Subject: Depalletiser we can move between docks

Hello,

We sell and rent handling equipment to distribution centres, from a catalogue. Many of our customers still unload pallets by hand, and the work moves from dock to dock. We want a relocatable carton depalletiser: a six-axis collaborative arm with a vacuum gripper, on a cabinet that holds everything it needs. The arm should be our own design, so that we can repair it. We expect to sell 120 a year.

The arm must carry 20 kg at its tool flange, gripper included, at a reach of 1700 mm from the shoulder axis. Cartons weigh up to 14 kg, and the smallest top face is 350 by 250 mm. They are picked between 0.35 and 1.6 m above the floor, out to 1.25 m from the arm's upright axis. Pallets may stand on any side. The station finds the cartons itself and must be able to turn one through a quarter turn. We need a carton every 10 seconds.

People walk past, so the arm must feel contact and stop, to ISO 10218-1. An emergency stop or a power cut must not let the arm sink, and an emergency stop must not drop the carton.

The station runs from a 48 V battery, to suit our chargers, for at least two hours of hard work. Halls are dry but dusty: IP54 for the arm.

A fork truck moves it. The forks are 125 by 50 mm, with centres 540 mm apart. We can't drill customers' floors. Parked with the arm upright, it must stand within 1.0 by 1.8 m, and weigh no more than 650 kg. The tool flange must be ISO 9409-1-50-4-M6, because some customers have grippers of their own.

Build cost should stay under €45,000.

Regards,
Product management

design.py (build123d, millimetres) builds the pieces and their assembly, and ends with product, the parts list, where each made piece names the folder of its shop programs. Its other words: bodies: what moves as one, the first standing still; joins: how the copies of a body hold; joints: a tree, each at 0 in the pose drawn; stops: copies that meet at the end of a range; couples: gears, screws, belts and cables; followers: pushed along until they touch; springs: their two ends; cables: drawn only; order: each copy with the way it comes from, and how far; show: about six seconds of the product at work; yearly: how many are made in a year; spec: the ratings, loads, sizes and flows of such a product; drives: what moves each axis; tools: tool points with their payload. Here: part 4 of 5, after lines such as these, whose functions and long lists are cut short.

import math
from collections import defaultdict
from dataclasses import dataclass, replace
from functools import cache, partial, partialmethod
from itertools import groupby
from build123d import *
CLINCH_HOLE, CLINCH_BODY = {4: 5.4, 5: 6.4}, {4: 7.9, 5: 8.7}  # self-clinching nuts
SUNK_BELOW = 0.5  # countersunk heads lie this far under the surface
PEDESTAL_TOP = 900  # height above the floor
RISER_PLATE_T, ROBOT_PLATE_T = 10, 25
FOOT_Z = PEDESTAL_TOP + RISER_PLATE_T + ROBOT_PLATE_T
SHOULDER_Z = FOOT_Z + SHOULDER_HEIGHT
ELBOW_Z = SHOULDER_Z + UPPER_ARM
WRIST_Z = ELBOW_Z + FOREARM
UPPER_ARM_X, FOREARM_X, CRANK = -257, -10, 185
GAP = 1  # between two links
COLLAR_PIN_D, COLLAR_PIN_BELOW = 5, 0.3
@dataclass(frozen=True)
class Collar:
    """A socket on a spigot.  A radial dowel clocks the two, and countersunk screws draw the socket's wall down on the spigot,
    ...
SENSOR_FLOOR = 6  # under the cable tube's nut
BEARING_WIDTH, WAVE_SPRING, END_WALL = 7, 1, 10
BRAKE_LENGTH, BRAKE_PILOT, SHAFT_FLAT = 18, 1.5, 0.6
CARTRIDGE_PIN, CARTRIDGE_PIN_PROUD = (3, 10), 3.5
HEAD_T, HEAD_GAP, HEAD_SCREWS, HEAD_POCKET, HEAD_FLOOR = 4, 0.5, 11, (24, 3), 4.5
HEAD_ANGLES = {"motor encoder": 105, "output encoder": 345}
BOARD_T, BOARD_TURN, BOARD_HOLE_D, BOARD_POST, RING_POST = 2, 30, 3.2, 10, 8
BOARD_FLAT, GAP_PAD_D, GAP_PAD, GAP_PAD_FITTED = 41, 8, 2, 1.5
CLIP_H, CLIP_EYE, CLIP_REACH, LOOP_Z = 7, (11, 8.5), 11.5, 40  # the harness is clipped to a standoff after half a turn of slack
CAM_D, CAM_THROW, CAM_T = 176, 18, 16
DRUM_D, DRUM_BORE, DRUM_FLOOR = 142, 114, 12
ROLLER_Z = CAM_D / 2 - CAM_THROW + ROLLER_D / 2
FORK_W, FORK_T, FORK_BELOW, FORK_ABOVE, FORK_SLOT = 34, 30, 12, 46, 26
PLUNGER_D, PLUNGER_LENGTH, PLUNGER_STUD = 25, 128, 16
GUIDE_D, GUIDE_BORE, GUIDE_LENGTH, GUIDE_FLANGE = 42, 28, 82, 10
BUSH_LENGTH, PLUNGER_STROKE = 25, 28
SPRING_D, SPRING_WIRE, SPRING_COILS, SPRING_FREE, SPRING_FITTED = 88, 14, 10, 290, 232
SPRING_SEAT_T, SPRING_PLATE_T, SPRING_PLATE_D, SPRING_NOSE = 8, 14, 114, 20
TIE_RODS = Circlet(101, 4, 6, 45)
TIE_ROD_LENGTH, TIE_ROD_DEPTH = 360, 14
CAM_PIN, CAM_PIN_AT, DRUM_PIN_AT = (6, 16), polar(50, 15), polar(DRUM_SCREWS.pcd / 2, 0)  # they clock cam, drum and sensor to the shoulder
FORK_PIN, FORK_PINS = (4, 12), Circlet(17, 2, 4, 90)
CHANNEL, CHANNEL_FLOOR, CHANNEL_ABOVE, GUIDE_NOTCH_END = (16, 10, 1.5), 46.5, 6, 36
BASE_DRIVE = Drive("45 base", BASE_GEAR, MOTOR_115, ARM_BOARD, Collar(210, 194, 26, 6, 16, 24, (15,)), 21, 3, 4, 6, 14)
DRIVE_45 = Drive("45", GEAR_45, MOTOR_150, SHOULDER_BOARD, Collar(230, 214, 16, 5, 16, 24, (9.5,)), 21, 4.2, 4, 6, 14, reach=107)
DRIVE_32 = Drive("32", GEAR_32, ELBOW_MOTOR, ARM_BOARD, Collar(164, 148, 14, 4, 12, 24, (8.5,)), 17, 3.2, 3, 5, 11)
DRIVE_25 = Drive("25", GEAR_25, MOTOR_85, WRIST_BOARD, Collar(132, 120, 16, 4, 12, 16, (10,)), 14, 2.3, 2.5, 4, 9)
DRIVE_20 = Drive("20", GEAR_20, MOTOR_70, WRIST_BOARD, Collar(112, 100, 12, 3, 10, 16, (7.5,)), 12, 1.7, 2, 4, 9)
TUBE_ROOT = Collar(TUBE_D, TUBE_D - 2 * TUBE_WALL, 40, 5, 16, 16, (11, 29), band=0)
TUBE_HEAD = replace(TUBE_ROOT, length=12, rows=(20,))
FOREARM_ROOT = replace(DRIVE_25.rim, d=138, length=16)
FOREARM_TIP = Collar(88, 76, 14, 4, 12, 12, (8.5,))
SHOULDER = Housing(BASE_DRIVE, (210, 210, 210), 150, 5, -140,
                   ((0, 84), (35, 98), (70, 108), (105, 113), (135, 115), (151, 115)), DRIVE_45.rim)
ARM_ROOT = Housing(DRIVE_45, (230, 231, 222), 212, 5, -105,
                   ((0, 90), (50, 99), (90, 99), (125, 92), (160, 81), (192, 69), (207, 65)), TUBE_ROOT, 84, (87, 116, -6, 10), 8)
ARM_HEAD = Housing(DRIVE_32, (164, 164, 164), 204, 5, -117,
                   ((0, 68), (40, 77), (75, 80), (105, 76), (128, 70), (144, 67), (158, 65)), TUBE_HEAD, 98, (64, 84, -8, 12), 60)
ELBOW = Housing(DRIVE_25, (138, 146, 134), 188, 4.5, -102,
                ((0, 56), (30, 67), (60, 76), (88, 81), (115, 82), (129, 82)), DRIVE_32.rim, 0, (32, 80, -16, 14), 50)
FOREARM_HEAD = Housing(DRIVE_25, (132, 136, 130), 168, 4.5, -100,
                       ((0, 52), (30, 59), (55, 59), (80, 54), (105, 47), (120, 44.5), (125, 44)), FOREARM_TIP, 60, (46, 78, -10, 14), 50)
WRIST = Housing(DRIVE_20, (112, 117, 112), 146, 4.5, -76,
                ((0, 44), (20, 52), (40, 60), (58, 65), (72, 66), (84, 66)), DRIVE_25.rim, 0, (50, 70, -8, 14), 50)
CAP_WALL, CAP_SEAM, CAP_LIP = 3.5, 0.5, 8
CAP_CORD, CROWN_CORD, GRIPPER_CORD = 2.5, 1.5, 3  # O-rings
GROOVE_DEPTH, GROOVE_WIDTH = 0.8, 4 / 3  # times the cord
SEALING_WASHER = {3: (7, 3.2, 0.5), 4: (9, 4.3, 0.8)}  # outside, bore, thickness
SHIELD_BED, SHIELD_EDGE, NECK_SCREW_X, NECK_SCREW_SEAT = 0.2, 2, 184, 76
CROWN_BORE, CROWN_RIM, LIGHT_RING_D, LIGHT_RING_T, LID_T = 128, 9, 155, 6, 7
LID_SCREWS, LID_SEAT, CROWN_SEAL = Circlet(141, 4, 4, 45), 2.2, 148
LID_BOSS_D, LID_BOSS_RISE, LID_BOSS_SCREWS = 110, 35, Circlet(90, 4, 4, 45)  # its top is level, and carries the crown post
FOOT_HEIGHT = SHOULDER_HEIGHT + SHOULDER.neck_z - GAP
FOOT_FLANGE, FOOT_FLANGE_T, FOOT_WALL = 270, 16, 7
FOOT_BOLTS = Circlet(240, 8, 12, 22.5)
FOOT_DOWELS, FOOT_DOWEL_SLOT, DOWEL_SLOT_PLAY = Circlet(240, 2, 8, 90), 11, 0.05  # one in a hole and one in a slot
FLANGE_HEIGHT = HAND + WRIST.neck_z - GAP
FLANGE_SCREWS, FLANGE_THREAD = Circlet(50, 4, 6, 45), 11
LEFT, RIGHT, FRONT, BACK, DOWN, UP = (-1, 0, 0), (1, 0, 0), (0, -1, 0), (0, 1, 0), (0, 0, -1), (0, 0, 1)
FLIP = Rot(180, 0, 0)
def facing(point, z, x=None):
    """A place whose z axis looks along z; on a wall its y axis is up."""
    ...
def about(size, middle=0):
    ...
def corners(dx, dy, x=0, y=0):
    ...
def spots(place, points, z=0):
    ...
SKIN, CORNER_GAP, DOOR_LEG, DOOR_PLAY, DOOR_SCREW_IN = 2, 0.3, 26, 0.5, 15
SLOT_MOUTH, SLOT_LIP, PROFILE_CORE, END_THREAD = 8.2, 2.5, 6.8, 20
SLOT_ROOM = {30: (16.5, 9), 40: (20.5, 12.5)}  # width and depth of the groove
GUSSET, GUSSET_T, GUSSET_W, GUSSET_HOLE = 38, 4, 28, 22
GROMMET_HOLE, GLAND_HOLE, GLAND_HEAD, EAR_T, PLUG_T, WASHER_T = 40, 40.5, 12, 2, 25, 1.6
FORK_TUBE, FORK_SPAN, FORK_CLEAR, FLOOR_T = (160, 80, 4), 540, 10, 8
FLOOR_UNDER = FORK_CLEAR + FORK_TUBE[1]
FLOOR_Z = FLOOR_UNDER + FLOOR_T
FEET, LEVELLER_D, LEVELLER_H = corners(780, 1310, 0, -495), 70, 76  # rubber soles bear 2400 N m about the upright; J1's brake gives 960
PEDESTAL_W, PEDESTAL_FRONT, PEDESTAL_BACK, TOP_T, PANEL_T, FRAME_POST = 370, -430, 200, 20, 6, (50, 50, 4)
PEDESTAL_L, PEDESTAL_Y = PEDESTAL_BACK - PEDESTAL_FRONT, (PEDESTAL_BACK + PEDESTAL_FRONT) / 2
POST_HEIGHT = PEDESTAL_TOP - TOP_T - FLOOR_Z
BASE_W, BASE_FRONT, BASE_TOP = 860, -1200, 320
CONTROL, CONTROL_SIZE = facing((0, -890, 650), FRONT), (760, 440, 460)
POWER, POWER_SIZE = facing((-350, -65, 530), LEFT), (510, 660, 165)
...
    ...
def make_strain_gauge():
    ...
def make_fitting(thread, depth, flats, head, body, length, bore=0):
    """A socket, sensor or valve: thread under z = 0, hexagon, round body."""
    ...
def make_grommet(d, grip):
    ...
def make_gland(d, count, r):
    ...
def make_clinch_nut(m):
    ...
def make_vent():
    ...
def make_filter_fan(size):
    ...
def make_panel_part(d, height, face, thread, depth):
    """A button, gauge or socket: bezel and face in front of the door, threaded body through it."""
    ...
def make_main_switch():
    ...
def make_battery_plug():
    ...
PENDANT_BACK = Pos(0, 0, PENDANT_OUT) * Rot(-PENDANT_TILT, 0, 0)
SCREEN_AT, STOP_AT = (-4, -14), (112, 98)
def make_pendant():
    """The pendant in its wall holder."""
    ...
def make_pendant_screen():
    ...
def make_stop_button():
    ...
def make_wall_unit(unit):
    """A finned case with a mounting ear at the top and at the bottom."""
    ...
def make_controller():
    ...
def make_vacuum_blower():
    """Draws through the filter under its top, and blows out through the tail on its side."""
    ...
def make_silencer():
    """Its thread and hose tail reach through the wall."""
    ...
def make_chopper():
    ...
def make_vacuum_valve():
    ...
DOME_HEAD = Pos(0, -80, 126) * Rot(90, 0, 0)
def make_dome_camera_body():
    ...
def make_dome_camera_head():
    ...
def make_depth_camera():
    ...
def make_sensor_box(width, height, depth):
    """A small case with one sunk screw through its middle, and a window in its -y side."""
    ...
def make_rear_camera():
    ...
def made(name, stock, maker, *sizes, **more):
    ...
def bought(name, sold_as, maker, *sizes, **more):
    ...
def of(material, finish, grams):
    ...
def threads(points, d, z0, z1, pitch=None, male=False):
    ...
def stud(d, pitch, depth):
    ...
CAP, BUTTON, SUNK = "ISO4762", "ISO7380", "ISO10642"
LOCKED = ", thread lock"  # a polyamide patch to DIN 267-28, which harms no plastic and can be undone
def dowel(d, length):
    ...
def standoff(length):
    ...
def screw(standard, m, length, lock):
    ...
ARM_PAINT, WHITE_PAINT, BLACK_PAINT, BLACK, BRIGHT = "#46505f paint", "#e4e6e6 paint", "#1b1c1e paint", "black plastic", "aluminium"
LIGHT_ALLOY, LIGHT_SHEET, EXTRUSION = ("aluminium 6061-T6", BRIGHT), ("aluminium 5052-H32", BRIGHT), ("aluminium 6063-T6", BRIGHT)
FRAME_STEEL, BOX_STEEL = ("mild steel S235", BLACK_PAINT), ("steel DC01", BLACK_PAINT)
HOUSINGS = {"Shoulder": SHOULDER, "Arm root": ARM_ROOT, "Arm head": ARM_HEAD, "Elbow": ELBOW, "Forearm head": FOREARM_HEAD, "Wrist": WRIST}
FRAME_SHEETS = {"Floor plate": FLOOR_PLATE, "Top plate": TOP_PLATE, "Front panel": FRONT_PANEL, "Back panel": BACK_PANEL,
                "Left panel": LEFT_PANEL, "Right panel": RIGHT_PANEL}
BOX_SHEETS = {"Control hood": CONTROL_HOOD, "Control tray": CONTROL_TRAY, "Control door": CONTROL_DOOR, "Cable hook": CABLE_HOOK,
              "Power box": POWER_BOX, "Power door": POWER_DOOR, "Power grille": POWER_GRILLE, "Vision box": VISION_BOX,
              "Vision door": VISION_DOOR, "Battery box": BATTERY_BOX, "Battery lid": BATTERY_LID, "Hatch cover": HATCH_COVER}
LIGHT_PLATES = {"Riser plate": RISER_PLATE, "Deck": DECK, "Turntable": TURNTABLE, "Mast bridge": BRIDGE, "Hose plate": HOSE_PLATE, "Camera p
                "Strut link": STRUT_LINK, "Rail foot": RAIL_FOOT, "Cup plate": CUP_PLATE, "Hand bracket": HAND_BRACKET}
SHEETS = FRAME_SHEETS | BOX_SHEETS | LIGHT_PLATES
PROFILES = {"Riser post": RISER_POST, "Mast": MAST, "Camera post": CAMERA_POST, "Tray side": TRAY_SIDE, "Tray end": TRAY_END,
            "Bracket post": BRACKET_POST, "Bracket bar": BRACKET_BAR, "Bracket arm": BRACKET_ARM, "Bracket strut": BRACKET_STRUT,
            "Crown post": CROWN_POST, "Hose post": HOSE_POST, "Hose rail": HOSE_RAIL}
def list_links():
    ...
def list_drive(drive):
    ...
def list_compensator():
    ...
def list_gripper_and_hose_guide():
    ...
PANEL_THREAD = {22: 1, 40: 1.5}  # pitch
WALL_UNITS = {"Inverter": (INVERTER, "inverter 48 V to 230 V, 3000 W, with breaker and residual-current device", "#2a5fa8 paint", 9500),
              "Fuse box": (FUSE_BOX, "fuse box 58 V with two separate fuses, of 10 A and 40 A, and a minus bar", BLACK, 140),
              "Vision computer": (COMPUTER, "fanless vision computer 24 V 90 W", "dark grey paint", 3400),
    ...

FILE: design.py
def list_station():
    for sheets, stock in ((FRAME_SHEETS, FRAME_STEEL), (BOX_SHEETS, BOX_STEEL), (LIGHT_PLATES, LIGHT_SHEET)):
        for name, sheet in sheets.items():
            made(name, FRAME_STEEL if sheet is CABLE_HOOK else stock, make_sheet, sheet)
    for name, profile in PROFILES.items():
        made(name, EXTRUSION, make_profile, profile)
    for name, sizes in CAMERA_BARS.items():
        made(name, (LIGHT_ALLOY[0], BLACK_PAINT), make_camera_bar, *sizes)
    made("Fork tube", FRAME_STEEL, make_steel_tube, FORK_TUBE, FORK_TUBE_LENGTH)
    made("Frame post", FRAME_STEEL, make_steel_tube, FRAME_POST, POST_HEIGHT)
    made("Robot plate", LIGHT_ALLOY, make_robot_plate)
    made("Crown plate", (LIGHT_SHEET[0], ARM_PAINT), make_crown_plate)
    slewing = f"slewing ring bearing {SLEWING_BORE} x {SLEWING_D} x {SLEWING_H}, aluminium with polymer sliding elements, 10 kN, 300 N m of tilt"
    bought("Slewing ring fixed", slewing, make_slewing_ring, True, **of("aluminium", BRIGHT, 600),
           threads=threads(SLEWING_FIXED.points, SLEWING_FIXED.screw, 0, SLEWING_THREAD))
    bought("Slewing ring turning", slewing, make_slewing_ring, False, **of("aluminium", BRIGHT, 650),
           threads=threads(SLEWING_TURNING.points, SLEWING_TURNING.screw, SLEWING_H, SLEWING_H - SLEWING_THREAD))
    bought("Hook spacer", f"aluminium spacer 12 x 5.3 x {HOOK_OUT}, black anodised", sleeve, 12, 5.3, 0, HOOK_OUT, **of("aluminium", BLACK_PAINT, 7.4))
    bought("Nut M6", "ISO4032 M6", make_nut, 6)
    bought("Thin nut M16", "ISO4035 M16", make_nut, 16)
    bought("Foot sleeve", "long nut DIN 6334 M16 x 48, plain steel", make_nut, 16, 48, **of("mild steel S235", BLACK_PAINT, 120), threads=threads([(0, 0)], 16, 0, 48))
    bought("Levelling foot", f"swivel levelling foot {LEVELLER_D} mm, M16 x 50, with a bonded rubber sole, 15 kN", make_levelling_foot,
           **of("mild steel", "zinc steel", 330), threads=threads([(0, 0)], 16, 26, LEVELLER_H, male=True))
    for m in CLINCH_BODY:
        bought(f"Clinch nut M{m}", f"CLINCH M{m}", make_clinch_nut, m)
    for m, pitch in PANEL_THREAD.items():
        bought(f"Panel nut M{m}", f"panel nut M{m} x {pitch}", make_nut, m, **of("brass", "nickel", m / 2), threads=threads([(0, 0)], m, 0, NUTS[m][1], pitch))
    bought("Washer M6", "ISO7089 M6", sleeve, 12, 6.4, 0, WASHER_T)
    bought("Slot nut", "T-slot nut for profile, slot 8, M6", make_slot_nut, **of("mild steel", "zinc steel", 6), threads=threads([(0, 0)], 6, 1.5, -4))
    bought("Gusset", "die-cast corner bracket 38 x 38 x 28 for slot 8", make_gusset, **of("aluminium", BRIGHT, 28))
    bought("Grommet", f"rubber grommet for a hole of {GROMMET_HOLE} in {SKIN + PANEL_T} mm", make_grommet, GROMMET_HOLE, SKIN + PANEL_T,
           **of("rubber EPDM", "black rubber", 7))
    bought("Tray grommet", f"rubber grommet for a hole of {TRAY_HOLE} in {DECK_T} mm", make_grommet, TRAY_HOLE, DECK_T, **of("rubber EPDM", "black rubber", 18))
    for name, (d, count, r) in GLANDS.items():
        bought(name, f"split cable gland M40 x 1.5, strain relief insert for {count} x {d} mm", make_gland, d, count, r, **of("PA6", BLACK, 26),
               threads=stud(40, PANEL_THREAD[40], 12))
    bought("Earth stud", f"earthing weld stud M6 x {STUD_LENGTH - STUD_FLANGE} with a 14 mm contact flange, steel 4.8, copper plated", make_earth_stud,
           **of("mild steel S235", "copper plated steel", 5.8), threads=threads([(0, 0)], 6, STUD_FLANGE, STUD_LENGTH, male=True))
    bought("Earth terminal", "earth lug M6 with an insulated barrel for 2.5 mm2", make_ring_terminal, **of("copper, tinned", "tin", 1.2))
    bought("Lock nut M6", "ISO7040 M6", make_lock_nut)
    for name, (unit, sold_as, finish, grams) in WALL_UNITS.items():
        bought(name, sold_as, make_wall_unit, unit, **of("steel", finish, grams))
    for name, sold_as, finish, grams, sizes in (
            ("Push button", "lit push button 22 mm, 24 V", "#c8202c plastic", 45, (29, 10, 14, 22, 45)),
            ("Vacuum gauge", "panel vacuum gauge 50 mm, 0 to -1 bar", "#dfe2e4 plastic", 110, (54, 9, 6, 40, 30)),
            ("Pendant socket", "round panel socket 22 mm, 19 pins, 24 V, with its plug", "nickel", 80, (30, 34, 40, 22, 20))):
        bought(name, sold_as, make_panel_part, *sizes, **of("PA6", finish, grams), threads=stud(sizes[3], PANEL_THREAD[sizes[3]], sizes[4]))
    bought("Main switch", "battery main switch 48 V 100 A", make_main_switch, **of("PA6", BLACK, 190), threads=stud(22, 1, 45))
    bought("Battery plug", "two-pole battery connector pair 48 V 120 A", make_battery_plug, **of("PC", "#9a9c9e plastic", 170))
    bought("Round vent", "snap-in vent plug 62 mm", make_vent, **of("PA6", BLACK, 18))
    bought("Filter fan", "filter fan 150 mm with louvre, 24 V 5 W", make_filter_fan, LOUVRE, **of("ABS", BLACK, 380))
    bought("Floor fan", "filter fan 200 mm with louvre, 200 m3/h, 24 V 20 W", make_filter_fan, FLOOR_LOUVRE, **of("ABS", BLACK, 900))
    pendant = "teach pendant with touch screen, enabling switch and emergency stop, 24 V, in its holder"
    bought("Teach pendant", pendant, make_pendant, **of("PC-ABS", "#26282b plastic", 1700), threads=threads(HOLDER_SCREWS, 6, 0, 14))
    bought("Pendant screen", pendant, make_pendant_screen, **of("glass", "#a9c6e4 plastic", 150))
    bought("Emergency stop button", pendant, make_stop_button, **of("PA6", "#d01f28 plastic", 30))
    bought("Robot controller", "robot controller, 100 to 240 V in, 48 V 30 A out and 60 A for seconds, with field bus and safety inputs", make_controller,
           **of("steel", "dark grey paint", 13000), threads=threads(CONTROLLER.points, 6, 0, 14))
    bought("Vacuum blower", "brushless three-stage vacuum blower 230 V 1200 W, 0.35 bar, 130 m3/h, with filter, cooling fan and thermal cut-out",
           make_vacuum_blower, **of("aluminium", "grey paint", 4200),
           threads=threads(BLOWER.points, 6, 0, 14) + threads([(0, 0)], G1[0], BLOWER.size[2], BLOWER.size[2] - 14, G1[1]))
    bought("Non-return valve", "vacuum non-return valve G1 male, with a tail for a hose of 32 bore", make_fitting, G1[0], 12, 46, 20, HOSE_BORE, CHECK_VALVE_H, 26,
           **of("aluminium", BRIGHT, 130), threads=stud(*G1, 12))
    bought("Silencer", "bulkhead exhaust silencer M40 x 1.5, 130 m3/h, with a tail for a hose of 32 bore", make_silencer,
           **of("aluminium", BLACK_PAINT, 210), threads=stud(40, PANEL_THREAD[40], 12))
    bought("Brake chopper", "shunt regulator for 48 V, opens at 53 V, with its 0.8 ohm resistor: 3500 W for 1 s, 100 W lasting", make_chopper,
           **of("aluminium", BRIGHT, 750), threads=threads(CHOPPER.points, 6, 0, 14))
    bought("Vacuum valve", "3/2 vacuum solenoid valve, bore 25, 24 V 12 W", make_vacuum_valve,
           **of("aluminium", BRIGHT, 1100), threads=threads(VALVE.points, 6, 0, 14))
    dome = "pan and tilt dome camera with a wireless access point, 24 V 12 W"
    bought("Dome camera", dome, make_dome_camera_body, **of("ABS", "white plastic", 620), threads=threads(DOME_SCREWS, 6, 0, 12))
    bought("Dome camera head", dome, make_dome_camera_head, **of("ABS", BLACK, 330))
    bought("Depth camera", "stereo depth camera, USB 5 V 3.5 W", make_depth_camera, **of("aluminium", BRIGHT, 75), threads=threads([(0, 0)], 6, 0, 12))
    bought("Distance sensor", "laser distance sensor 24 V 2 W", make_sensor_box, 110, 50, 36, **of("ABS", BLACK, 160))
    bought("Rear camera", "time-of-flight camera 24 V 12 W", make_rear_camera, **of("aluminium", BLACK_PAINT, 800))
    bought("Height sign", "printed aluminium sign 160 x 80 x 1, self-adhesive: height with the arm upright 3.2 m plus the forks' lift, and a blank field for the folded height",
           make_sheet, HEIGHT_SIGN, **of("aluminium", WHITE_PAINT, 34.5))


list_links()
for cartridge in (DRIVE_45, BASE_DRIVE, DRIVE_32, DRIVE_25, DRIVE_20):
    list_drive(cartridge)
bought("Strain gauge", "foil strain gauge 350 ohm, 7 x 5, coated, with its solder tabs", make_strain_gauge, **of("polyimide", "#c98a2b plastic", 0.03))
list_compensator()
list_gripper_and_hose_guide()
list_station()


# ================================================================ where each copy lies, in the order of assembly

PLACES, BODIES, JOINS, ORDER = defaultdict(list), defaultdict(list), [], []
JOINTS, COUPLES, DRIVES, CABLES = [], [], [], []


def point(place, x=0, y=0, z=0):
    return [round(v, 3) for v in (place * Pos(x, y, z)).position]


def heading(place, way=UP):
    return [round(v, 5) + 0 for v in (place * Pos(way)).position - place.position]


class Bench:
    """A sub-assembly.  Each piece comes in along way, counted in its own place; joins are given as press=[copies] and the like."""

    def __init__(self, body, steps=None):
        self.body, self.steps = body, [] if steps is None else steps

    def lay(self, piece, place, body=None, **joins):
        PLACES[piece].append(place)
        name = f"{piece}-{len(PLACES[piece])}"
        BODIES[body or self.body].append(name)
        JOINS.extend([name, other, how] for how, others in joins.items() for other in others)
        return name

    def step(self, names, place, way=UP, travel=100):
        self.steps.append({"put": names, "from": heading(place, way), "travel": travel} if self.steps else {"put": names})

    def put(self, piece, place=None, way=UP, travel=100, body=None, **joins):
        place = SHEETS[piece].place if place is None else place
        name = self.lay(piece, place, body, **joins)
        self.step([name], place, way, travel)
        return name

    def put_each(self, piece, places, way=UP, travel=100, body=None, **joins):
        names = [self.lay(piece, place, body, **joins) for place in places]
        for _, run in groupby(zip(names, places), lambda pair: heading(pair[1], way)):
            alike = dict(run)
            self.step(list(alike), next(iter(alike.values())), way, travel)
        return names

    def screws(self, standard, m, length, places, z=0, body=None, travel=100, lock=""):
        return self.put_each(screw(standard, m, length, lock), [place * Pos(0, 0, z) for place in places], UP, travel, body)

    locked = partialmethod(screws, lock=LOCKED)

    def sealed(self, standard, m, length, places, z):
        self.put_each(f"Sealing washer M{m}", [place * Pos(0, 0, z) for place in places])
        self.locked(standard, m, length, places, z + SEALING_WASHER[m][2])

    def through_wall(self, piece, places, m):
        self.put_each(piece, places)
        self.put_each(f"Panel nut M{m}", [place * Pos(0, 0, -SKIN) * FLIP for place in places], travel=50)

    def earth(self, sheet):
        stud = EARTH[sheet]
        self.put("Earth terminal", stud * TERMINAL)
        self.put("Lock nut M6", stud * TERMINAL * Pos(0, 0, TERMINAL_T))

    def with_stud(self, sheet, **how):
        name = self.put(sheet, **how)
        if sheet in EARTH:
            JOINS.append([name, self.put("Earth stud", EARTH[sheet]), "weld"])
        return name

    def slot_nuts(self, faces, travel):
        """Nuts under places on a profile's face, slid in from the end that x points to."""
        self.put_each("Slot nut", [face * Pos(0, 0, -SLOT_LIP) for face in faces], RIGHT, travel)

    def clinch_nuts(self, m, sheet, faces, depth=SKIN):
        """Nuts pressed into the back of a sheet, which lies at depth under the given places."""
        self.put_each(f"Clinch nut M{m}", [face * Pos(0, 0, -depth) * FLIP for face in faces], UP, 20, press=[sheet])

    def fit(self, name, group, place=Pos(), way=UP, travel=300):
        ORDER.append({"group": name, "steps": group.steps})
        self.step([f"@{name}"], place, way, travel)

    def dowels(self, size, places, proud, piece, body=None, travel=100):
        """m6 in H7, pressed down to a floor or a gauge"""
        self.put_each(dowel(*size), [place * Pos(0, 0, proud - size[1]) for place in places], UP, travel, body, press=[piece])

    def close_collar(self, collar, mouth, body, link, band=None):
        self.dowels((COLLAR_PIN_D, collar.pin_length), [mouth * collar.pin], -COLLAR_PIN_BELOW, link, body, 25)
        self.locked(SUNK, collar.screw, collar.length, [mouth * spot for spot in collar.spots], body=body, travel=25)
        if band:
            self.steps.append({"put": [self.lay(band, mouth * Pos(0, 0, 0.25) * Rot(0, 0, -90), body, glue=[link])], "in_place": "wound"})


STATION = Bench("base", ORDER)


def build_frame():
    tubes = [facing((x, BASE_FRONT + 5, FLOOR_UNDER - FORK_TUBE[1] / 2), BACK) for x in about(FORK_SPAN)]
    inset = 2 * PANEL_T + FRAME_POST[0]
    floor = STATION.put("Floor plate")
    STATION.put_each("Fork tube", tubes, FRONT, weld=[floor])
    STATION.put_each("Foot sleeve", [place * FLIP for place in spots(Pos(), FEET, FLOOR_UNDER)], weld=[floor])
    posts = STATION.put_each("Frame post", spots(Pos(0, PEDESTAL_Y, FLOOR_Z), corners(PEDESTAL_W - inset, PEDESTAL_L - inset)), weld=[floor])
    top = STATION.put("Top plate", weld=posts)
    for name, (a, b) in {"Left panel": (3, 0), "Right panel": (1, 2), "Front panel": (0, 1), "Back panel": (2, 3)}.items():
        STATION.with_stud(name, way=DOWN, weld=[floor, top, posts[a], posts[b]])
    STATION.put_each("Thin nut M16", spots(Pos(), FEET, FLOOR_UNDER - 48 - NUTS[16][1]), DOWN, 20)
    STATION.put_each("Levelling foot", spots(Pos(), FEET), DOWN, 50)


def hang(name, unit):
    STATION.put(name, unit.place, travel=250)
    STATION.locked(CAP, 6, 10, spots(unit.place, unit.ears, EAR_T), travel=250)


def fix_box(box, depth):
    STATION.locked(CAP, 6, SKIN + PANEL_T, BOX_SCREWS[box], travel=depth)
    STATION.put("Grommet", BOX_GROMMETS[box], travel=depth)


def close_box(name, door, place, size):
    STATION.fit(name, door, place, travel=250)
    STATION.screws(BUTTON, 5, 8, door_screws(place, size))


def build_battery_box():
    STATION.clinch_nuts(5, STATION.put("Battery box"), door_screws(BATTERY, BATTERY_SIZE), DOOR_NUT_DEPTH)
    hang("Battery", CELLS)
    hang("Main fuse", FUSE)
    lid = Bench("base")
    lid.put("Battery lid")
    lid.through_wall("Battery gland", [LID_GLAND], 40)
    close_box("battery lid", lid, BATTERY, BATTERY_SIZE)


def build_side_boxes():
    box = STATION.with_stud("Power box")
    STATION.clinch_nuts(5, box, door_screws(POWER, POWER_SIZE), DOOR_NUT_DEPTH)
    fix_box("power", POWER_SIZE[2])
    STATION.put_each("Round vent", VENTS, snap=[box])
    for sheet in ("Left panel", "Power box"):
        STATION.earth(sheet)
    hang("Inverter", INVERTER)
    hang("Fuse box", FUSE_BOX)
    door = Bench("base")
    leaf = door.with_stud("Power door")
    door.put("Power grille", way=DOWN, weld=[leaf])
    door.clinch_nuts(5, leaf, spots(BATTERY_PLUGS[1], PLUG_SCREWS))
    door.put("Battery plug", BATTERY_PLUGS[1])
    door.screws(BUTTON, 5, 30, spots(BATTERY_PLUGS[1], PLUG_SCREWS, PLUG_T))
    door.earth("Power door")
    close_box("power door", door, POWER, POWER_SIZE)

    STATION.clinch_nuts(5, STATION.put("Vision box"), door_screws(VISION, VISION_SIZE), DOOR_NUT_DEPTH)
    fix_box("vision", VISION_SIZE[2])
    STATION.through_wall("Sensor gland", [SENSOR_GLAND], 40)
    for name, unit in zip(("Vision computer", "Safety controller", "Power supply", "Contactor", "Contactor"), VISION_UNITS):
        hang(name, unit)
    door = Bench("base")
    door.clinch_nuts(4, door.put("Vision door"), FAN_SCREWS)
    door.put_each("Filter fan", LOUVRES)
    door.screws(BUTTON, 4, 10, FAN_SCREWS, 4)
    close_box("vision door", door, VISION, VISION_SIZE)


def build_control_box():
    box = Bench("base")
    tray = box.with_stud("Control tray")
    hood = box.put("Control hood", way=DOWN, travel=450, weld=[tray])
    box.clinch_nuts(5, hood, door_screws(CONTROL, CONTROL_SIZE), DOOR_NUT_DEPTH)
    box.clinch_nuts(4, tray, FLOOR_FAN_SCREWS)
    box.earth("Control tray")
    box.through_wall("Arm gland", [ROOF_GLAND], 40)
    box.through_wall("Silencer", [SILENCER], 40)
    box.put("Floor fan", FLOOR_FAN)
    box.screws(BUTTON, 4, 10, FLOOR_FAN_SCREWS, 4)
    for name, unit, lift in (("Brake chopper", CHOPPER, 5), ("Vacuum valve", VALVE, -60), ("Robot controller", CONTROLLER, 5), ("Vacuum blower", BLOWER, 25)):
        box.steps.append({"put": [box.lay(name, unit.place)], "path": [[0, 0, lift], [0, -500, 0]]})
        box.locked(BUTTON, 6, 12, unit.screws)
    box.put("Non-return valve", BLOWER.place * Pos(0, 0, BLOWER.size[2]), travel=20)
    STATION.fit("control box", box, CONTROL)
    fix_box("control", CONTROL_SIZE[2])

    door = Bench("base")
    door.clinch_nuts(5, door.with_stud("Control door"), spots(BATTERY_PLUGS[0], PLUG_SCREWS) + spots(HOOK, HOOK_SCREWS))
    for name, places, m in (("Push button", BUTTONS, 22), ("Vacuum gauge", GAUGES, 40), ("Main switch", [MAIN_SWITCH], 22),
                            ("Pendant socket", [PENDANT_SOCKET], 22), ("Battery gland", [DOOR_GLAND * Rot(0, 0, 90)], 40)):
        door.through_wall(name, places, m)
    door.earth("Control door")
    door.put("Battery plug", BATTERY_PLUGS[0])
    door.screws(BUTTON, 5, 30, spots(BATTERY_PLUGS[0], PLUG_SCREWS, PLUG_T))
    door.put_each("Hook spacer", spots(HOOK, HOOK_SCREWS))
    door.put("Cable hook")
    door.screws(BUTTON, 5, 40, spots(HOOK, HOOK_SCREWS, HOOK_OUT + HOOK_T))
    face = PENDANT_HOLDER * PENDANT_BACK
    door.step([door.lay("Teach pendant", PENDANT_HOLDER), door.lay("Pendant screen", face),
               door.lay("Emergency stop button", face * Pos(*STOP_AT, PENDANT[2]))], PENDANT_HOLDER)
    door.screws(BUTTON, 6, 12, [place * FLIP for place in spots(PENDANT_HOLDER, HOLDER_SCREWS, -SKIN)])
    close_box("control door", door, CONTROL, CONTROL_SIZE)


def close_hatch():
    """The cables between the boxes are laid and tied through it."""
    STATION.put("Hatch cover")
    STATION.screws(BUTTON, 5, 8, HATCH_SCREWS, SKIN)


def mark_heights():
    """A sign at each end of the fork pockets."""
    for place, under in zip(HEIGHT_SIGNS, ("Battery lid-1", "Back panel-1")):
        STATION.put("Height sign", place, glue=[under])


def gusset_faces(gussets, way=RIGHT):
    """Where gussets are screwed to their profile."""
    return [at * facing((0, 0, GUSSET_HOLE), RIGHT, (0, 0, way[0])) for at in gussets]


def fit_gussets(bench, gussets, slide, way=RIGHT):
    """slide: how far their nuts run along the slots; way: RIGHT if they come from the side on which the gusset opens."""
    faces = gusset_faces(gussets, way)
    bench.slot_nuts(faces, slide)
    bench.put_each("Gusset", gussets, RIGHT, 40)
    bench.locked(CAP, 6, 12, faces, GUSSET_T, travel=40)


def build_riser():
    riser, under = Bench("base"), Pos(0, 0, DECK_Z)
    riser.put("Deck")
    riser.put_each("Riser post", spots(under, RISER_POSTS, -RISER_POST.length), DOWN)
    riser.locked(BUTTON, 8, 25, spots(under, RISER_POSTS, DECK_T))
    fit_gussets(riser, RISER_GUSSETS, 90)
    riser.locked(CAP, 6, 12, gusset_screws(RISER_GUSSETS))
    riser.put("Tray grommet", TRAY_GROMMET)

    riser.put_each("Tray side", [facing((x, TRAY_FRONT, DECK_Z - 15), BACK) for x in about(TRAY_W - 30)], FRONT)
    riser.slot_nuts([place * Rot(0, 0, -90) for place in spots(under, TRAY_SIDE_SCREWS)], TRAY_SIDE.length)
    riser.locked(BUTTON, 6, 16, spots(under, TRAY_SIDE_SCREWS, DECK_T))
    end = Bench("base")
    end.put("Tray end", facing((30 - TRAY_W / 2, TRAY_FRONT + 15, DECK_Z - 15), RIGHT))
    end.slot_nuts(spots(under, TRAY_END_SCREWS) + [DISTANCE_SENSOR, *BEAM_SCREWS], TRAY_END.length)
    riser.fit("tray end", end, way=DOWN)
    riser.locked(BUTTON, 6, 16, spots(under, TRAY_END_SCREWS, DECK_T))
    riser.put("Distance sensor", DISTANCE_SENSOR)
    riser.locked(CAP, 6, 12, [DISTANCE_SENSOR], 4)
    bars = Bench("base")
    upright = bars.put("Camera upright", CAMERA_UPRIGHT)
    for name, place in (("Camera beam", CAMERA_BEAM), ("Camera nose", CAMERA_NOSE)):
        bars.put(name, place, weld=[upright])
    riser.fit("camera arm", bars, way=DOWN)
    riser.put_each("Washer M6", [place * Pos(0, 0, BAR) for place in BEAM_SCREWS])
    riser.locked(BUTTON, 6, 30, BEAM_SCREWS, BAR + WASHER_T)

    ring = Pos(0, 0, DECK_TOP)
    riser.step([riser.lay("Slewing ring fixed", ring), riser.lay("Slewing ring turning", ring, "shoulder")], ring)
    riser.locked(BUTTON, 5, 16, [place * FLIP for place in spots(under, SLEWING_FIXED.points)])
    riser.put("Riser plate", way=DOWN)
    riser.locked(SUNK, 8, 25, [place * FLIP for place in spots(Pos(0, 0, PEDESTAL_TOP + SUNK_BELOW / 2), RISER_POSTS)])
    STATION.fit("riser", riser)


FRAME = Bench("shoulder", ORDER)


def build_hose_post():
    post = Bench("shoulder")
    post.put("Hose post", Pos(*HOSE_POST_AT, TABLE_TOP))
    fit_gussets(post, HOSE_POST_GUSSETS, 50, LEFT)
    post.slot_nuts([face * Rot(0, 0, 90) for face in HOSE_PLATE_SCREWS], 150)
    post.put("Hose plate")
    post.locked(BUTTON, 6, 16, HOSE_PLATE_SCREWS, HOSE_PLATE.t)
    post.put_each("Hose holder", HOSE_HOLDERS)
    post.locked(BUTTON, 6, 12, HOSE_HOLDERS, 4)
    post.put("Hose coupling", HOSE_COUPLING)
    post.locked(BUTTON, 6, 16, [HOSE_COUPLING * FLIP], HOSE_PLATE.t)
    FRAME.fit("hose post", post, way=FRONT, travel=100)
    FRAME.locked(CAP, 6, 12, gusset_screws(HOSE_POST_GUSSETS))


def build_masts():
    mast, crown, bridge, post = (Bench("shoulder") for _ in range(4))
    mast.put("Mast", Pos(MAST_X, 0, TABLE_TOP))
    fit_gussets(mast, MAST_GUSSETS + BRIDGE_GUSSETS, 50, LEFT)
    FRAME.fit("mast", mast, way=RIGHT, travel=100)
    FRAME.locked(CAP, 6, 12, gusset_screws(MAST_GUSSETS))

    faces = gusset_faces(CROWN_GUSSETS, LEFT)
    crown.put("Crown plate", CROWN_PLATE_AT)
    crown.put("Crown post", Pos(0, 0, CROWN_POST_Z))
    crown.locked(SUNK, 8, 25, [CROWN_PLATE_AT * CROWN_POST_SCREW], -SUNK_BELOW / 2)
    crown.slot_nuts(faces, 50)
    FRAME.fit("crown post", crown, travel=100)
    FRAME.locked(BUTTON, LID_BOSS_SCREWS.screw, 16, spots(CROWN_PLATE_AT, LID_BOSS_SCREWS.points, CROWN_PLATE_T))

    bridge.put("Mast bridge")
    bridge.put_each("Gusset", CROWN_GUSSETS)
    bridge.locked(CAP, 6, 12, gusset_screws(CROWN_GUSSETS))
    FRAME.fit("bridge", bridge, travel=100)
    FRAME.locked(SUNK, 8, 25, [MAST_SCREW], -SUNK_BELOW / 2)
    FRAME.locked(CAP, 6, 12, faces, GUSSET_T, travel=40)

    bolt, second = gusset_screws(POST_GUSSETS)
    post.put("Camera post", Pos(CAMERA_POST_X, 0, BRIDGE_Z + BRIDGE_T))
    fit_gussets(post, POST_GUSSETS, 50, LEFT)
    FRAME.fit("camera post", post, travel=100)
    FRAME.locked(CAP, 6, 12, [second])
    FRAME.screws(CAP, 6, 25, [bolt])
    FRAME.put_each("Lock nut M6", gusset_screws(BRIDGE_GUSSETS), travel=15)
    FRAME.slot_nuts([place * Rot(0, 0, 90) for place in spots(CAMERA_PLATE.place, DOME_PLATE_SCREWS)], 200)
    FRAME.put("Camera plate")
    FRAME.locked(CAP, 6, 12, spots(DOME, DOME_PLATE_SCREWS))
    FRAME.step([FRAME.lay("Dome camera", DOME), FRAME.lay("Dome camera head", DOME * DOME_HEAD)], DOME)
    FRAME.locked(CAP, 6, 12, [place * FLIP for place in spots(CAMERA_PLATE.place, DOME_SCREWS)])

    STATION.put("Depth camera", DEPTH_CAMERA)
    STATION.locked(BUTTON, 6, 30, [DEPTH_CAMERA * FLIP], BAR)

def build_rear_bracket():
    bracket, back, knee = Bench("shoulder"), BRACKET_Y + 15, BRACKET_ARM_Z + 15 + STRUT_RUN
    bracket.put("Bracket bar", facing((-BRACKET_BAR.length / 2, BRACKET_Y, BRACKET_TOP + 15), RIGHT))
    for x, foot in zip(BRACKET_XS, BRACKET_FEET):
        side, strut, out = Bench("shoulder"), Bench("shoulder"), (math.copysign(1, x), 0, 0)
        slope, face = (0, 1, -1), x + 15 * out[0]
        on_post, on_arm = facing((face, BRACKET_Y, knee - 30), out, UP), facing((face, back + STRUT_RUN - 30, BRACKET_ARM_Z), out, BACK)
        on_strut = [facing((face, back + run, knee - run), out, slope) for run in (30, STRUT_RUN - 30)]
        side.put("Bracket post", foot)
        side.put("Bracket arm", facing((x, back, BRACKET_ARM_Z), BACK))
        side.locked(BUTTON, 8, 45, [facing((x, back - 30, BRACKET_ARM_Z), FRONT)])
        side.slot_nuts([on_post, on_arm, REAR_CAMERA * Pos(-x, 0) * Rot(0, 0, 90)], BRACKET_ARM.length)
        strut.put("Bracket strut", facing((x, back, knee), slope, (0, -1, -1)))
        strut.slot_nuts(on_strut, 200)
        side.fit(f"strut at {x:g}", strut, way=BACK)
        for a, b in zip((on_post, on_arm), on_strut):
            side.put("Strut link", facing((a.position + b.position) / 2, out, tuple(b.position - a.position)))
            side.locked(BUTTON, 6, 12, [a, b], STRUT_LINK.t)
        bracket.fit(f"bracket side at {x:g}", side, way=DOWN)
        bracket.locked(BUTTON, 8, 45, [foot], BRACKET_POST.length + 30)
    bracket.put("Rear camera", REAR_CAMERA)
    bracket.locked(BUTTON, 6, 12, spots(REAR_CAMERA, [(x, 0) for x in BRACKET_XS], 4))
    FRAME.fit("rear bracket", bracket, way=BACK)
    FRAME.locked(BUTTON, 8, 25, [foot * FLIP for foot in BRACKET_FEET], TABLE_T, travel=40)


@dataclass
class ArmJoint:
    """An axis of the arm.  The housing lies at mouth on the link inner; its torque sensor carries the link outer."""
    name: str
    housing: str
    mouth: Location
    inner: str
    outer: str
    collar: Collar
    band: str
    swing: float
    speed: float

    @property
    def h(self):
        return HOUSINGS[self.housing]

    @property
    def face(self):
        """The reducer's output face."""
        return self.mouth * Pos(0, 0, self.h.drive_z)

    @property
    def socket(self):
        return self.mouth * Pos(0, 0, GAP)

    @property
    def board(self):
        return self.face * Pos(0, 0, self.h.drive.board_z) * FLIP * Rot(0, 0, BOARD_TURN)

    @property
    def cap_posts(self):
        """Feet of the standoffs that carry the cap and the harness clip, +z toward the cap."""
        d = self.h.drive
        return [at * FLIP for at in spots(self.face, d.plate_posts.points, d.cap_post_z)]

    @property
    def clip(self):
        """On the shoulder's short standoff the eye looks outward, and on the others along the loop."""
        if self.h.drive.board.on_carrier:
            return self.cap_posts[2] * Rot(0, 0, -60)
        return self.cap_posts[2] * Pos(0, 0, LOOP_Z - BOARD_T - CLIP_EYE[0] / 2) * Rot(0, 0, -120)


J1, J2, J3, J4, J5, J6 = ARM = [
    ArmJoint("J1", "Shoulder", facing((0, 0, SHOULDER_Z + SHOULDER.neck_z), DOWN, LEFT), "shoulder", "base", BASE_DRIVE.rim, "Base band", 360, 100),
    ArmJoint("J2", "Arm root", facing((UPPER_ARM_X - ARM_ROOT.neck_z, 0, SHOULDER_Z), RIGHT, UP), "upper arm", "shoulder", DRIVE_45.rim, "Shoulder band", 125, 80),
    ArmJoint("J3", "Arm head", facing((UPPER_ARM_X - ARM_HEAD.neck_z, 0, ELBOW_Z), RIGHT, DOWN), "upper arm", "elbow", DRIVE_32.rim, "Elbow band", 160, 100),
    ArmJoint("J4", "Elbow", facing((FOREARM_X, 0, ELBOW_Z - ELBOW.neck_z), UP, LEFT), "elbow", "forearm", FOREARM_ROOT, "Forearm band", 360, 180),
    ArmJoint("J5", "Forearm head", facing((FOREARM_X - CRANK - FOREARM_HEAD.neck_z, 0, WRIST_Z), RIGHT, DOWN), "forearm", "wrist", DRIVE_25.rim, "Wrist band", 360, 180),
    ArmJoint("J6", "Wrist", facing((FOREARM_X, 0, WRIST_Z - WRIST.neck_z), UP, LEFT), "wrist", "flange", DRIVE_20.rim, "Flange band", 360, 180)]


def fit_board_posts(bench, j):
    kind = j.h.drive.board
    bench.put_each(standoff(kind.lift), spots(j.board, kind.holes.points, -kind.lift))
    for foot in spots(j.board, kind.heat_spots, -kind.lift):
        post = bench.put(f"Heat post {kind.lift}", foot)
        bench.put("Thermal pad", foot * Pos(0, 0, kind.lift - GAP_PAD_FITTED), glue=[post])


def fit_board(bench, j):
    """The board on its standoffs, the standoffs of the cap, and the harness clip."""
    kind, posts = j.h.drive.board, spots(j.board, j.h.drive.board.holes.points, BOARD_T)
    bench.put(kind.name, j.board)
    if kind.on_carrier or not j.h.cap:
        bench.locked(BUTTON, 3, 6, posts if j.h.cap else posts[::2])
    tall = bench.put_each(standoff(j.h.cap_post), j.cap_posts if j.h.cap else j.cap_posts[2:])
    bench.put("Harness clip", j.clip, clamp=tall[-1:])


def build_cartridge(j):
    """Reducer, motor, brake, encoders and cable tube."""
    d, g, m, rotor = j.h.drive, j.h.drive.gear, j.h.drive.motor, f"{j.name} rotor"
    unit, stator, plate, inner = Bench(j.inner), Bench(j.inner), Bench(j.inner), Bench(j.outer)
    stack, bearing, brake, front, ring = (j.face * Pos(0, 0, z) for z in (d.stack_z, d.wall_z - BEARING_WIDTH, d.back_z, d.plate_z, d.ring_z))
    case, output, wave = (unit.lay(f"{name} {d.name}", j.face, body)
                          for name, body in (("Reducer housing", j.inner), ("Reducer output", j.outer), ("Wave generator", rotor)))
    unit.step([case, output, wave], j.face)
    shaft = unit.put(f"Rotor shaft {d.name}", j.face, DOWN, body=rotor)
    unit.locked(CAP, g.drive.screw, 5 * math.ceil(m.stack / 5 + 2), [at * FLIP for at in spots(j.face, g.drive.points, d.hub_z)], body=rotor)
    magnets = unit.put(f"Motor rotor {m.d}", stack, DOWN, body=rotor, glue=[shaft])
    unit.step([unit.lay(f"Bearing inner ring {m.journal}", bearing, rotor, press=[shaft]), unit.lay(f"Bearing outer ring {m.journal}", bearing)], bearing, DOWN)

    carrier = stator.put(f"Motor carrier {d.name}", j.face)
    stator.put(f"Wave spring {m.journal}", bearing * Pos(0, 0, -WAVE_SPRING))
    iron = stator.lay(f"Motor stator {m.d}", stack, glue=[carrier])
    stator.step([iron, stator.lay(f"Motor windings {m.d}", stack)], stack)
    unit.fit(f"{j.name} stator", stator, j.face, DOWN, 150)
    unit.step([unit.lay(f"Brake body {m.journal}", brake), unit.lay(f"Brake disc {m.journal}", brake, rotor)], brake, DOWN)
    unit.put(f"Motor encoder ring {m.journal}", front, DOWN, body=rotor)
    unit.put(f"Ring screw{LOCKED}", front * ring_screw(m.journal / 2 - SHAFT_FLAT + 4), body=rotor)

    plate.put(f"Encoder plate {m.journal}", front)
    for name, foot in (("motor encoder", front * Pos(0, 0, -HEAD_FLOOR)), ("output encoder", ring)):
        head = foot * Rot(0, 0, HEAD_ANGLES[name])
        plate.put(f"Encoder head {m.journal}", head, DOWN)
        plate.locked(BUTTON, 3, 8, [at * FLIP for at in spots(head, head_screws(m), -HEAD_T)])
    unit.fit(f"{j.name} encoder plate", plate, j.face, DOWN, 50)
    unit.locked(CAP, m.brake.screw, 40, [at * FLIP for at in spots(ring, m.brake.points)])

    tube = inner.put(f"Cable tube {d.name}", j.face)
    inner.put(f"Tube liner {d.name}", j.face, travel=350, glue=[tube])
    inner.step([inner.lay(f"Tube bearing inner ring {m.tube.seat}", ring, press=[tube]),
                inner.lay(f"Tube bearing outer ring {m.tube.seat}", ring, j.inner)], ring, DOWN)
    inner.put(f"Output encoder ring {m.journal}", ring, DOWN, glue=[tube])
    unit.fit(f"{j.name} cable tube", inner, j.face, DOWN, 350)
    if not j.h.cap:
        fit_board_posts(unit, j)
        fit_board(unit, j)

    carried = j in (J1, J2)  # these housings ride on the link that their axis moves
    axis = [abs(v) for v in heading(j.mouth)]
    JOINTS.append({"name": j.name, "type": "hinge", "on": j.outer if carried else j.inner, "moves": j.inner if carried else j.outer,
                   "at": point(j.face), "axis": axis, "range": [-j.swing, j.swing]})
    JOINTS.append({"name": rotor, "type": "hinge", "on": j.inner, "moves": rotor, "at": point(bearing), "axis": axis})
    COUPLES.append({"follows": rotor, "drive": j.name, "ratio": g.ratio if carried else -g.ratio, "between": [wave, case if carried else output], "unit": True})
    rated, peak = d.torques
    DRIVES.append({"joint": j.name, "by": [iron, magnets], "rated": rated, "peak": peak, "speed": j.speed, "brake": True})
    if j.name in HOSE_LIMITS:
        DRIVES[-1]["limits"] = list(HOSE_LIMITS[j.name])
    return unit


def build_joint(j):
    """A housing with all that it holds, still open at the back; gives the sub-assembly and the housing's copy."""
    h, d, g, m = j.h, j.h.drive, j.h.drive.gear, j.h.drive.motor
    joint, sensing, deep = Bench(j.inner), Bench(j.outer), h.length + 150
    housing = joint.put(f"{j.housing} housing", j.mouth)
    joint.dowels(CARTRIDGE_PIN, [j.mouth * Pos(*d.pin, h.seat_z)], CARTRIDGE_PIN_PROUD, housing, travel=deep)
    joint.fit(f"{j.name} cartridge", build_cartridge(j), j.mouth, travel=deep)
    joint.locked(CAP, g.fixing.screw, 5 * math.ceil((g.flange_t + d.carrier_t + d.ring_t) / 5 - 1),
                 spots(j.face, g.fixing.points, g.flange_t - g.nose), travel=deep)
    if d.reach:
        drum = Bench(j.outer)
        drum.dowels(CAM_PIN, [j.face * at for at in DRUM_PINS], CAM_PIN[1] - CAM_PIN_DEPTH, drum.put("Cam drum", j.face))
        joint.put("Cam", j.face, travel=deep, body=j.outer)
        joint.fit("cam drum", drum, j.mouth, travel=deep)
        joint.locked(CAP, g.out.screw, 40, spots(j.face, g.out.points, CAM_T + DRUM_FLOOR), body=j.outer, travel=deep)
    joint.put(f"Lip seal {d.name}", j.mouth, press=[housing])

    back = j.face * Pos(0, 0, d.reach)
    sensor = sensing.put(f"Torque sensor {d.name}", back)
    sensing.put_each("Strain gauge", [back * at for at in gauge_places(d)], BACK, glue=[sensor])
    joint.fit(f"{j.name} torque sensor", sensing, j.mouth)
    joint.locked(CAP, d.sensor_screws.screw, 5 * math.ceil((d.web + 1.5 * d.sensor_screws.screw) / 5),
                 spots(back, d.sensor_screws.points, d.web), body=j.outer)
    joint.put(f"Tube nut {m.tube.seat}{LOCKED}", back * Pos(0, 0, SENSOR_FLOOR), body=j.outer)
    if h.cap:
        fit_board_posts(joint, j)
        fit_board(joint, j)
    return joint, housing


def close_joint(j):
    """Once the whole arm is cabled."""
    h, cover = j.h, Bench(j.inner)
    if h.cap:
        cap = cover.put(f"{j.housing} cap", j.mouth)
        cover.put(f"{j.housing} O-ring", j.mouth * Pos(0, 0, CAP_LIP / 2 - h.length - CAP_SEAM))
        if h is WRIST:
            cover.put("Guiding buttons", j.mouth * cap_face(h), glue=[cap])
        STATION.fit(f"{j.name} cap", cover, j.mouth, DOWN, 120)
        Bench(j.inner, ORDER).sealed(BUTTON, 3, 8, j.cap_posts, h.cap_post + 3)
    else:
        crown = j.mouth * crown_plane().location
        STATION.put("Crown O-ring", crown * Pos(0, 0, (0.5 - GROOVE_DEPTH) * CROWN_CORD), body=j.inner)
        lens = cover.put("Light ring", crown)
        cover.put("Status lamp strip", crown, glue=[lens])
        lid = cover.put("Shoulder lid", crown * Pos(0, 0, LIGHT_RING_T), glue=[lens])
        cover.put_each("Insert M4", spots(CROWN_PLATE_AT, LID_BOSS_SCREWS.points), press=[lid])  # knurled, and melted in
        STATION.fit("light ring", cover, crown, travel=30)
        Bench(j.inner, ORDER).sealed(BUTTON, LID_SCREWS.screw, 16, spots(crown, LID_SCREWS.points), LIGHT_RING_T + LID_SEAT)


COMPENSATOR = Pos(UPPER_ARM_X, 0, SHOULDER_Z) * Rot(0, 0, 180)
SPRING_Z = PLUNGER_Z + PLUNGER_LENGTH + SPRING_SEAT_T


def build_compensator():
    fork, plunger, guide, spring, plate = (COMPENSATOR * Pos(0, 0, z) for z in (ROLLER_Z, PLUNGER_Z, GUIDE_Z, SPRING_Z, SPRING_Z + SPRING_FITTED))
    pin, seat = fork * Rot(0, 90, 0), plunger * Pos(0, 0, PLUNGER_LENGTH)
    unit, bushed = Bench("plunger"), Bench("upper arm")
    unit.dowels(FORK_PIN, spots(fork, FORK_PINS.points, FORK_ABOVE), FORK_PIN[1] / 2, unit.put("Roller fork", fork))
    unit.put("Plunger", plunger)
    unit.locked(CAP, 8, 25, [fork * Pos(0, 0, FORK_SLOT + FORK_COUNTERBORE[1]) * FLIP])
    unit.step([unit.lay("Roller inner ring", pin), unit.lay("Roller outer ring", pin, "roller")], fork, DOWN)
    unit.put("Roller pin", pin * Pos(0, 0, -FORK_W / 2))
    unit.put_each(f"Pin screw{LOCKED}", [fork * at * Pos(0, 0, 6 + (ROLLER_PIN_D - FORK_T) / 2) for at in PIN_SCREWS])
    sleeve_copy = bushed.put("Plunger guide", guide)
    for z, way in ((GUIDE_LOW, DOWN), (GUIDE_FLANGE - BUSH_LENGTH - 1, UP)):
        bushed.put("Plunger bush", guide * Pos(0, 0, z), way, press=[sleeve_copy])
    unit.fit("plunger guide", bushed)
    unit.put(f"Key screw{LOCKED}", guide * KEY_SCREW * Pos(0, 0, -0.5), body="upper arm")
    unit.put("Spring seat", seat)
    unit.locked(CAP, 8, 25, [seat], SEAT_INSIDE[1][1])
    STATION.fit("plunger", unit)
    STATION.put_each("Tie rod", spots(guide, TIE_RODS.points, TIE_ROD_LENGTH - TIE_ROD_DEPTH), body="upper arm")
    STATION.put_each("Nut M6", spots(guide, TIE_RODS.points, GUIDE_FLANGE), travel=TIE_ROD_LENGTH, body="upper arm")
    STATION.put("Balance spring", spring, travel=TIE_ROD_LENGTH, body="upper arm")
    STATION.put_each("Nut M6", spots(plate, TIE_RODS.points, -NUTS[6][1]), body="upper arm")  # they set the spring's length and keep the plate square
    STATION.put("Spring plate", plate, travel=150, body="upper arm")
    for z in (SPRING_PLATE_T, SPRING_PLATE_T + NUTS[6][1]):
        STATION.put_each("Nut M6", spots(plate, TIE_RODS.points, z), body="upper arm")
    STATION.put("Harness channel", plate * Pos(CHANNEL_SCREW.position), RIGHT, body="upper arm")
    STATION.locked(BUTTON, 3, 8, [plate * CHANNEL_SCREW], CHANNEL[2], "upper arm")
    JOINTS.append({"name": "plunger", "type": "slide", "on": "upper arm", "moves": "plunger", "at": point(guide), "axis": UP, "range": [0, PLUNGER_STROKE]})
    JOINTS.append({"name": "roller", "type": "hinge", "on": "plunger", "moves": "roller", "at": point(fork), "axis": RIGHT})


FOOT = Pos(0, 0, FOOT_Z) * Rot(0, 0, -90)
TOOL = J6.socket * Pos(0, 0, FLANGE_HEIGHT)
GRIPPER_BACK = TOOL * Pos(0, 0, ADAPTER_H)


def mount(j, link):
    STATION.close_collar(j.collar, j.socket, j.outer, link, j.band)


def add_joint(j, way):
    joint, housing = build_joint(j)
    STATION.fit(j.name, joint, way=way, travel=60)
    return housing


def build_arm():
    plate = STATION.put("Robot plate", FOOT * Pos(0, 0, -ROBOT_PLATE_T), travel=150)
    STATION.put_each("Foot dowel", spots(FOOT, FOOT_DOWELS.points, -ROBOT_PLATE_T), press=[plate])  # m6 in H7, driven down to a floor
    foot = STATION.put("Foot", FOOT)
    STATION.locked(CAP, FOOT_BOLTS.screw, 70, spots(FOOT, FOOT_BOLTS.points, FOOT_FLANGE_T), travel=300)
    STATION.steps.append({"put": [STATION.lay("Base socket", FOOT * foot_socket().location)], "path": [[0, -115, 0], [PEDESTAL_W, 0, 0]]})
    FRAME.put("Turntable", travel=FOOT_HEIGHT)
    FRAME.locked(SUNK, SLEWING_TURNING.screw, 16, TABLE_SCREWS, -SUNK_BELOW / 2)
    shoulder = add_joint(J1, UP)
    mount(J1, foot)
    root = add_joint(J2, LEFT)
    mount(J2, shoulder)
    build_compensator()
    foot_end, head_end = (COMPENSATOR * Pos(0, 0, ARM_ROOT.neck[-1][0]) * mouth for _, mouth in TUBE_SOCKETS)
    tube = STATION.put("Upper-arm tube", foot_end, travel=TUBE_LENGTH, body="upper arm")
    STATION.close_collar(TUBE_ROOT, foot_end, "upper arm", tube, "Tube band")
    add_joint(J3, UP)
    STATION.close_collar(TUBE_HEAD, head_end, "upper arm", tube)
    mount(J3, add_joint(J4, RIGHT))
    forearm = STATION.put("Forearm", J4.socket, body="forearm")
    mount(J4, forearm)
    add_joint(J5, UP)
    STATION.close_collar(FOREARM_TIP, J4.socket * forearm_tip(), "forearm", forearm, "Forearm tip band")
    mount(J5, add_joint(J6, RIGHT))
    mount(J6, STATION.put("Tool flange", J6.socket, body="flange"))
    STATION.put_each("Tool socket", [J6.socket * at for at in TOOL_SOCKETS], travel=30, body="flange")
    for j in ARM:
        close_joint(j)
    for name, side in NECK_SIDES.items():
        STATION.put("Neck gasket", J2.mouth * side, body="upper arm", glue=[root])
        STATION.put(name, J2.mouth * side, body="upper arm")
        Bench("upper arm", ORDER).sealed(BUTTON, 4, 12, [J2.mouth * side * Pos(NECK_SCREW_X, 0)], NECK_SCREW_SEAT)


SWIVEL = GRIPPER_BACK * Pos(HOSE_PORT) * FLIP


def build_gripper():
    hand, face = Bench("flange", ORDER), GRIPPER_BACK * Pos(0, 0, GRIPPER[2] + CUP_PLATE_T)
    adapter = Bench("flange")
    spacer = adapter.put("Gripper adapter", TOOL)
    dowels = [TOOL * at * Pos(0, 0, DOWEL_PROUD - ADAPTER_DOWEL) for at in ADAPTER_DOWELS]
    adapter.put_each("Flange dowel", dowels, press=[spacer])  # m6 in H7, and shut in between two floors
    hand.fit("adapter", adapter)
    hand.put("Gripper body", GRIPPER_BACK)
    hand.put_each("Bonded seal", spots(GRIPPER_BACK, FLANGE_SCREWS.points, GRIPPER_FLOOR))
    hand.locked(CAP, FLANGE_SCREWS.screw, 60, spots(GRIPPER_BACK, FLANGE_SCREWS.points, GRIPPER_FLOOR + 1))
    hand.step([hand.lay("Hose swivel", SWIVEL), hand.lay("Hose tail", SWIVEL, "hose tail")], SWIVEL, travel=20)
    JOINTS.append({"name": "hose swivel", "type": "hinge", "on": "flange", "moves": "hose tail", "at": point(SWIVEL, z=SWIVEL_RACE_ZS[0]), "axis": UP})
    hand.put("Vacuum sensor", GRIPPER_BACK * Pos(SENSOR_PORT) * FLIP, travel=20)
    hand.put("Gripper O-ring", GRIPPER_BACK * Pos(0, 0, GRIPPER[2] + (0.5 - GROOVE_DEPTH) * GRIPPER_CORD))
    hand.put("Cup plate", face * Pos(0, 0, -CUP_PLATE_T))
    hand.locked(CAP, 4, 16, spots(face, CUP_PLATE_SCREWS))
    hand.put_each("Flow valve", spots(face, CUPS))
    for place in spots(face, CUPS, FLOW_VALVE_H):
        hand.step([hand.lay("Cup fitting", place), hand.lay("Suction cup", place)], place)
    hand.put("Hand bracket", GRIPPER_BACK * HAND_BRACKET.place, travel=20)
    hand.locked(BUTTON, 5, 10, [place * FLIP for place in spots(GRIPPER_BACK, HAND_BRACKET_SCREWS)], HAND_BRACKET.t)
    hand.put("Hand camera", GRIPPER_BACK * HAND_CAMERA)
    hand.locked(BUTTON, 6, 12, [GRIPPER_BACK * HAND_CAMERA * FLIP], HAND_BRACKET.t, travel=50)


PULLEY = facing((UPPER_ARM_X, HOSE_Y, PULLEY_Z), FRONT)
SLIDE_RANGE = [z - PULLEY_Z + way * (SLIDE_LENGTH + BUFFER_D) / 2 for z, way in zip(BUFFER_ZS, (1, -1))]


def build_hose_guide():
    arm, rail, slide = Bench("upper arm", ORDER), Bench("upper arm"), Bench("hose slide")
    ears = [(x, 0) for x in CLAMP_SCREW_XS]
    for front, rear, turn, z, points, held in (("Rail clamp", "Tube clamp back", FLIP, CLAMP_ZS[0], ears, "Upper-arm tube-1"),
                                               ("Tube clamp front", "Tube clamp back", FLIP, CLAMP_ZS[1], ears, "Upper-arm tube-1"),
                                               ("Saddle front", "Saddle back", Rot(0, 0, 180), ELBOW_Z, SADDLE_SCREWS, "Arm head housing-1")):
        place = Pos(UPPER_ARM_X, 0, z)
        arm.put(front, place, FRONT, clamp=[held])
        arm.put(rear, place * turn, FRONT, clamp=[held])
        arm.put_each("Clamp screw", [place * facing((x, -CLAMP_EAR, height), FRONT) for x, height in points])
    elbow = Pos(UPPER_ARM_X, 0, ELBOW_Z)
    arm.put("Elbow strap", elbow, travel=SADDLE_D)
    arm.put_each("Strap screw", [elbow * facing((x, way[1] * SADDLE_D / 2, z), way) for way in (FRONT, BACK) for x, z in STRAP_SCREWS])
    pads = [facing((UPPER_ARM_X, RAIL_Y + 20, z), FRONT) for z in RAIL_SCREW_ZS]
    for places, pad in ((pads[:2], "Rail clamp-1"), (pads[2:], "Elbow strap-1")):
        arm.put_each("Insert M4", places, press=[pad])  # knurled, and melted in

    low, high = (Pos(UPPER_ARM_X, RAIL_Y, z) for z in (RAIL_LOW, RAIL_HIGH))
    rail.put("Rail foot")
    rail.put("Hose retractor", RETRACTOR, DOWN)
    rail.locked(BUTTON, 6, 12, spots(RETRACTOR, RETRACTOR_SCREWS, RAIL_FOOT_T))
    rail.put("Hose rail", low, BACK)
    rail.locked(BUTTON, 6, 50, RAIL_FOOT_SCREWS, RAIL_FOOT_T)
    for name, z in (("Washer M6", 0), ("Nut M6", WASHER_T)):
        rail.put_each(name, [at * FLIP * Pos(0, 0, HOSE_RAIL.size + z) for at in RAIL_FOOT_SCREWS])
    arm.fit("hose rail", rail, way=FRONT)
    arm.locked(CAP, 4, 35, pads, HOSE_RAIL.size - SLOT_ROOM[HOSE_RAIL.size][1])

    hub = PULLEY * Pos(0, 0, -PULLEY_W / 2)
    slide.put("Insert M8", hub, press=[slide.put("Pulley slide", Pos(UPPER_ARM_X, RAIL_Y, PULLEY_Z))])  # melted in too
    wheel = Bench("hose pulley")
    pulley = wheel.put("Hose pulley", PULLEY)
    for end in (PULLEY, PULLEY * FLIP):
        seat = end * Pos(0, 0, PULLEY_W / 2 - PULLEY_SHIM[1] - PULLEY_BEARING[2])
        wheel.step([wheel.lay("Pulley bearing outer ring", seat, press=[pulley]), wheel.lay("Pulley bearing inner ring", seat, "hose slide")], seat)
    slide.put("Pulley shim", hub)
    slide.fit("hose pulley", wheel, PULLEY, travel=100)
    slide.put("Pulley shim", hub * Pos(0, 0, PULLEY_W - PULLEY_SHIM[1]))
    slide.put(f"Pulley screw{LOCKED}", hub)
    for z in BUFFER_ZS:
        faces = [facing((UPPER_ARM_X + 20 * way[0], RAIL_Y, z), way, UP) for way in (LEFT, RIGHT)]
        arm.slot_nuts(faces, HOSE_RAIL.length)
        arm.put_each("Slide buffer", faces, travel=20)
        if z == BUFFER_ZS[0]:
            arm.fit("hose slide", slide, travel=HOSE_RAIL.length)
    arm.put("Hose guide", high)
    arm.locked(BUTTON, 8, 30, [high], 14)
    JOINTS.append({"name": "hose slide", "type": "slide", "on": "upper arm", "moves": "hose slide", "at": [UPPER_ARM_X, RAIL_Y, PULLEY_Z],
                   "axis": UP, "range": SLIDE_RANGE})
    # The pulley hangs in the hose, which spans freely to the gripper, so J3, J4 and J5 all draw it out against the retractor.
    # Only J3's share is given, as a mean for a forward reach
    COUPLES.append({"follows": "hose slide", "drive": "J3", "ratio": -0.7, "cable": True})
    JOINTS.append({"name": "hose pulley", "type": "hinge", "on": "hose slide", "moves": "hose pulley", "at": point(PULLEY), "axis": BACK})


build_frame()
build_battery_box()
build_side_boxes()
build_control_box()
close_hatch()
mark_heights()
build_riser()
build_arm()
build_gripper()
build_hose_guide()
build_hose_post()
build_masts()
build_rear_bracket()


# ================================================================ cables and hoses

RUBBER, RED, GREY, ORANGE, GREEN = "black rubber", "#a8222a plastic", "grey plastic", "orange plastic", "green plastic"


def via(body, place, x=0, y=0, z=0, way=None):
    return [body, point(place, x, y, z), *([heading(place, way)] if way else [])]


def at(x, y, z, way=None, body="base"):
    return via(body, Pos(), x, y, z, way)


def through(grommet, x, y, way):
    return via("base", grommet, x, y, -2, way)


def gripped(gland, x, y, way):
    return [via("base", gland, x, y, z, way) for z in (0, GLAND_HEAD)][::way[2]]


def cable(d, finish, *points):
    CABLES.append({"d": d, "finish": finish, "through": list(points)})


def back_along(points):
    return [[body, spot, [-v + 0 for v in way]] for body, spot, way in points[::-1]]


def bundle(d, finishes, starts, way, ends):
    """Up to three loose cores that lie side by side along one way, each with its own start and end."""
    rows, last = [], Vector(way[0][2]).normalized()
    across = Plane((0, 0, 0), z_dir=last).x_dir * 0.58 * d
    for body, spot, towards in way:
        ahead = Vector(towards).normalized()
        if last.cross(ahead).length > 0.001:
            across = across.rotate(Axis((0, 0, 0), last.cross(ahead)), last.get_angle(ahead))
        rows.append([[body, point(Pos(spot), *across.rotate(Axis((0, 0, 0), ahead), 120 * k)), towards] for k in range(3)])
        last = ahead
    for finish, start, run, end in zip(finishes, starts, zip(*rows), ends):
        cable(d, finish, *start, *run, *end)


def plug(j, name, along=0, z=4):
    """The last point of a wire that comes down into a plug."""
    x, y, turn = j.h.drive.board.plugs[name]
    return via(j.inner, j.board * Pos(x, y) * Rot(0, 0, turn), along, 0, BOARD_T + z, DOWN)
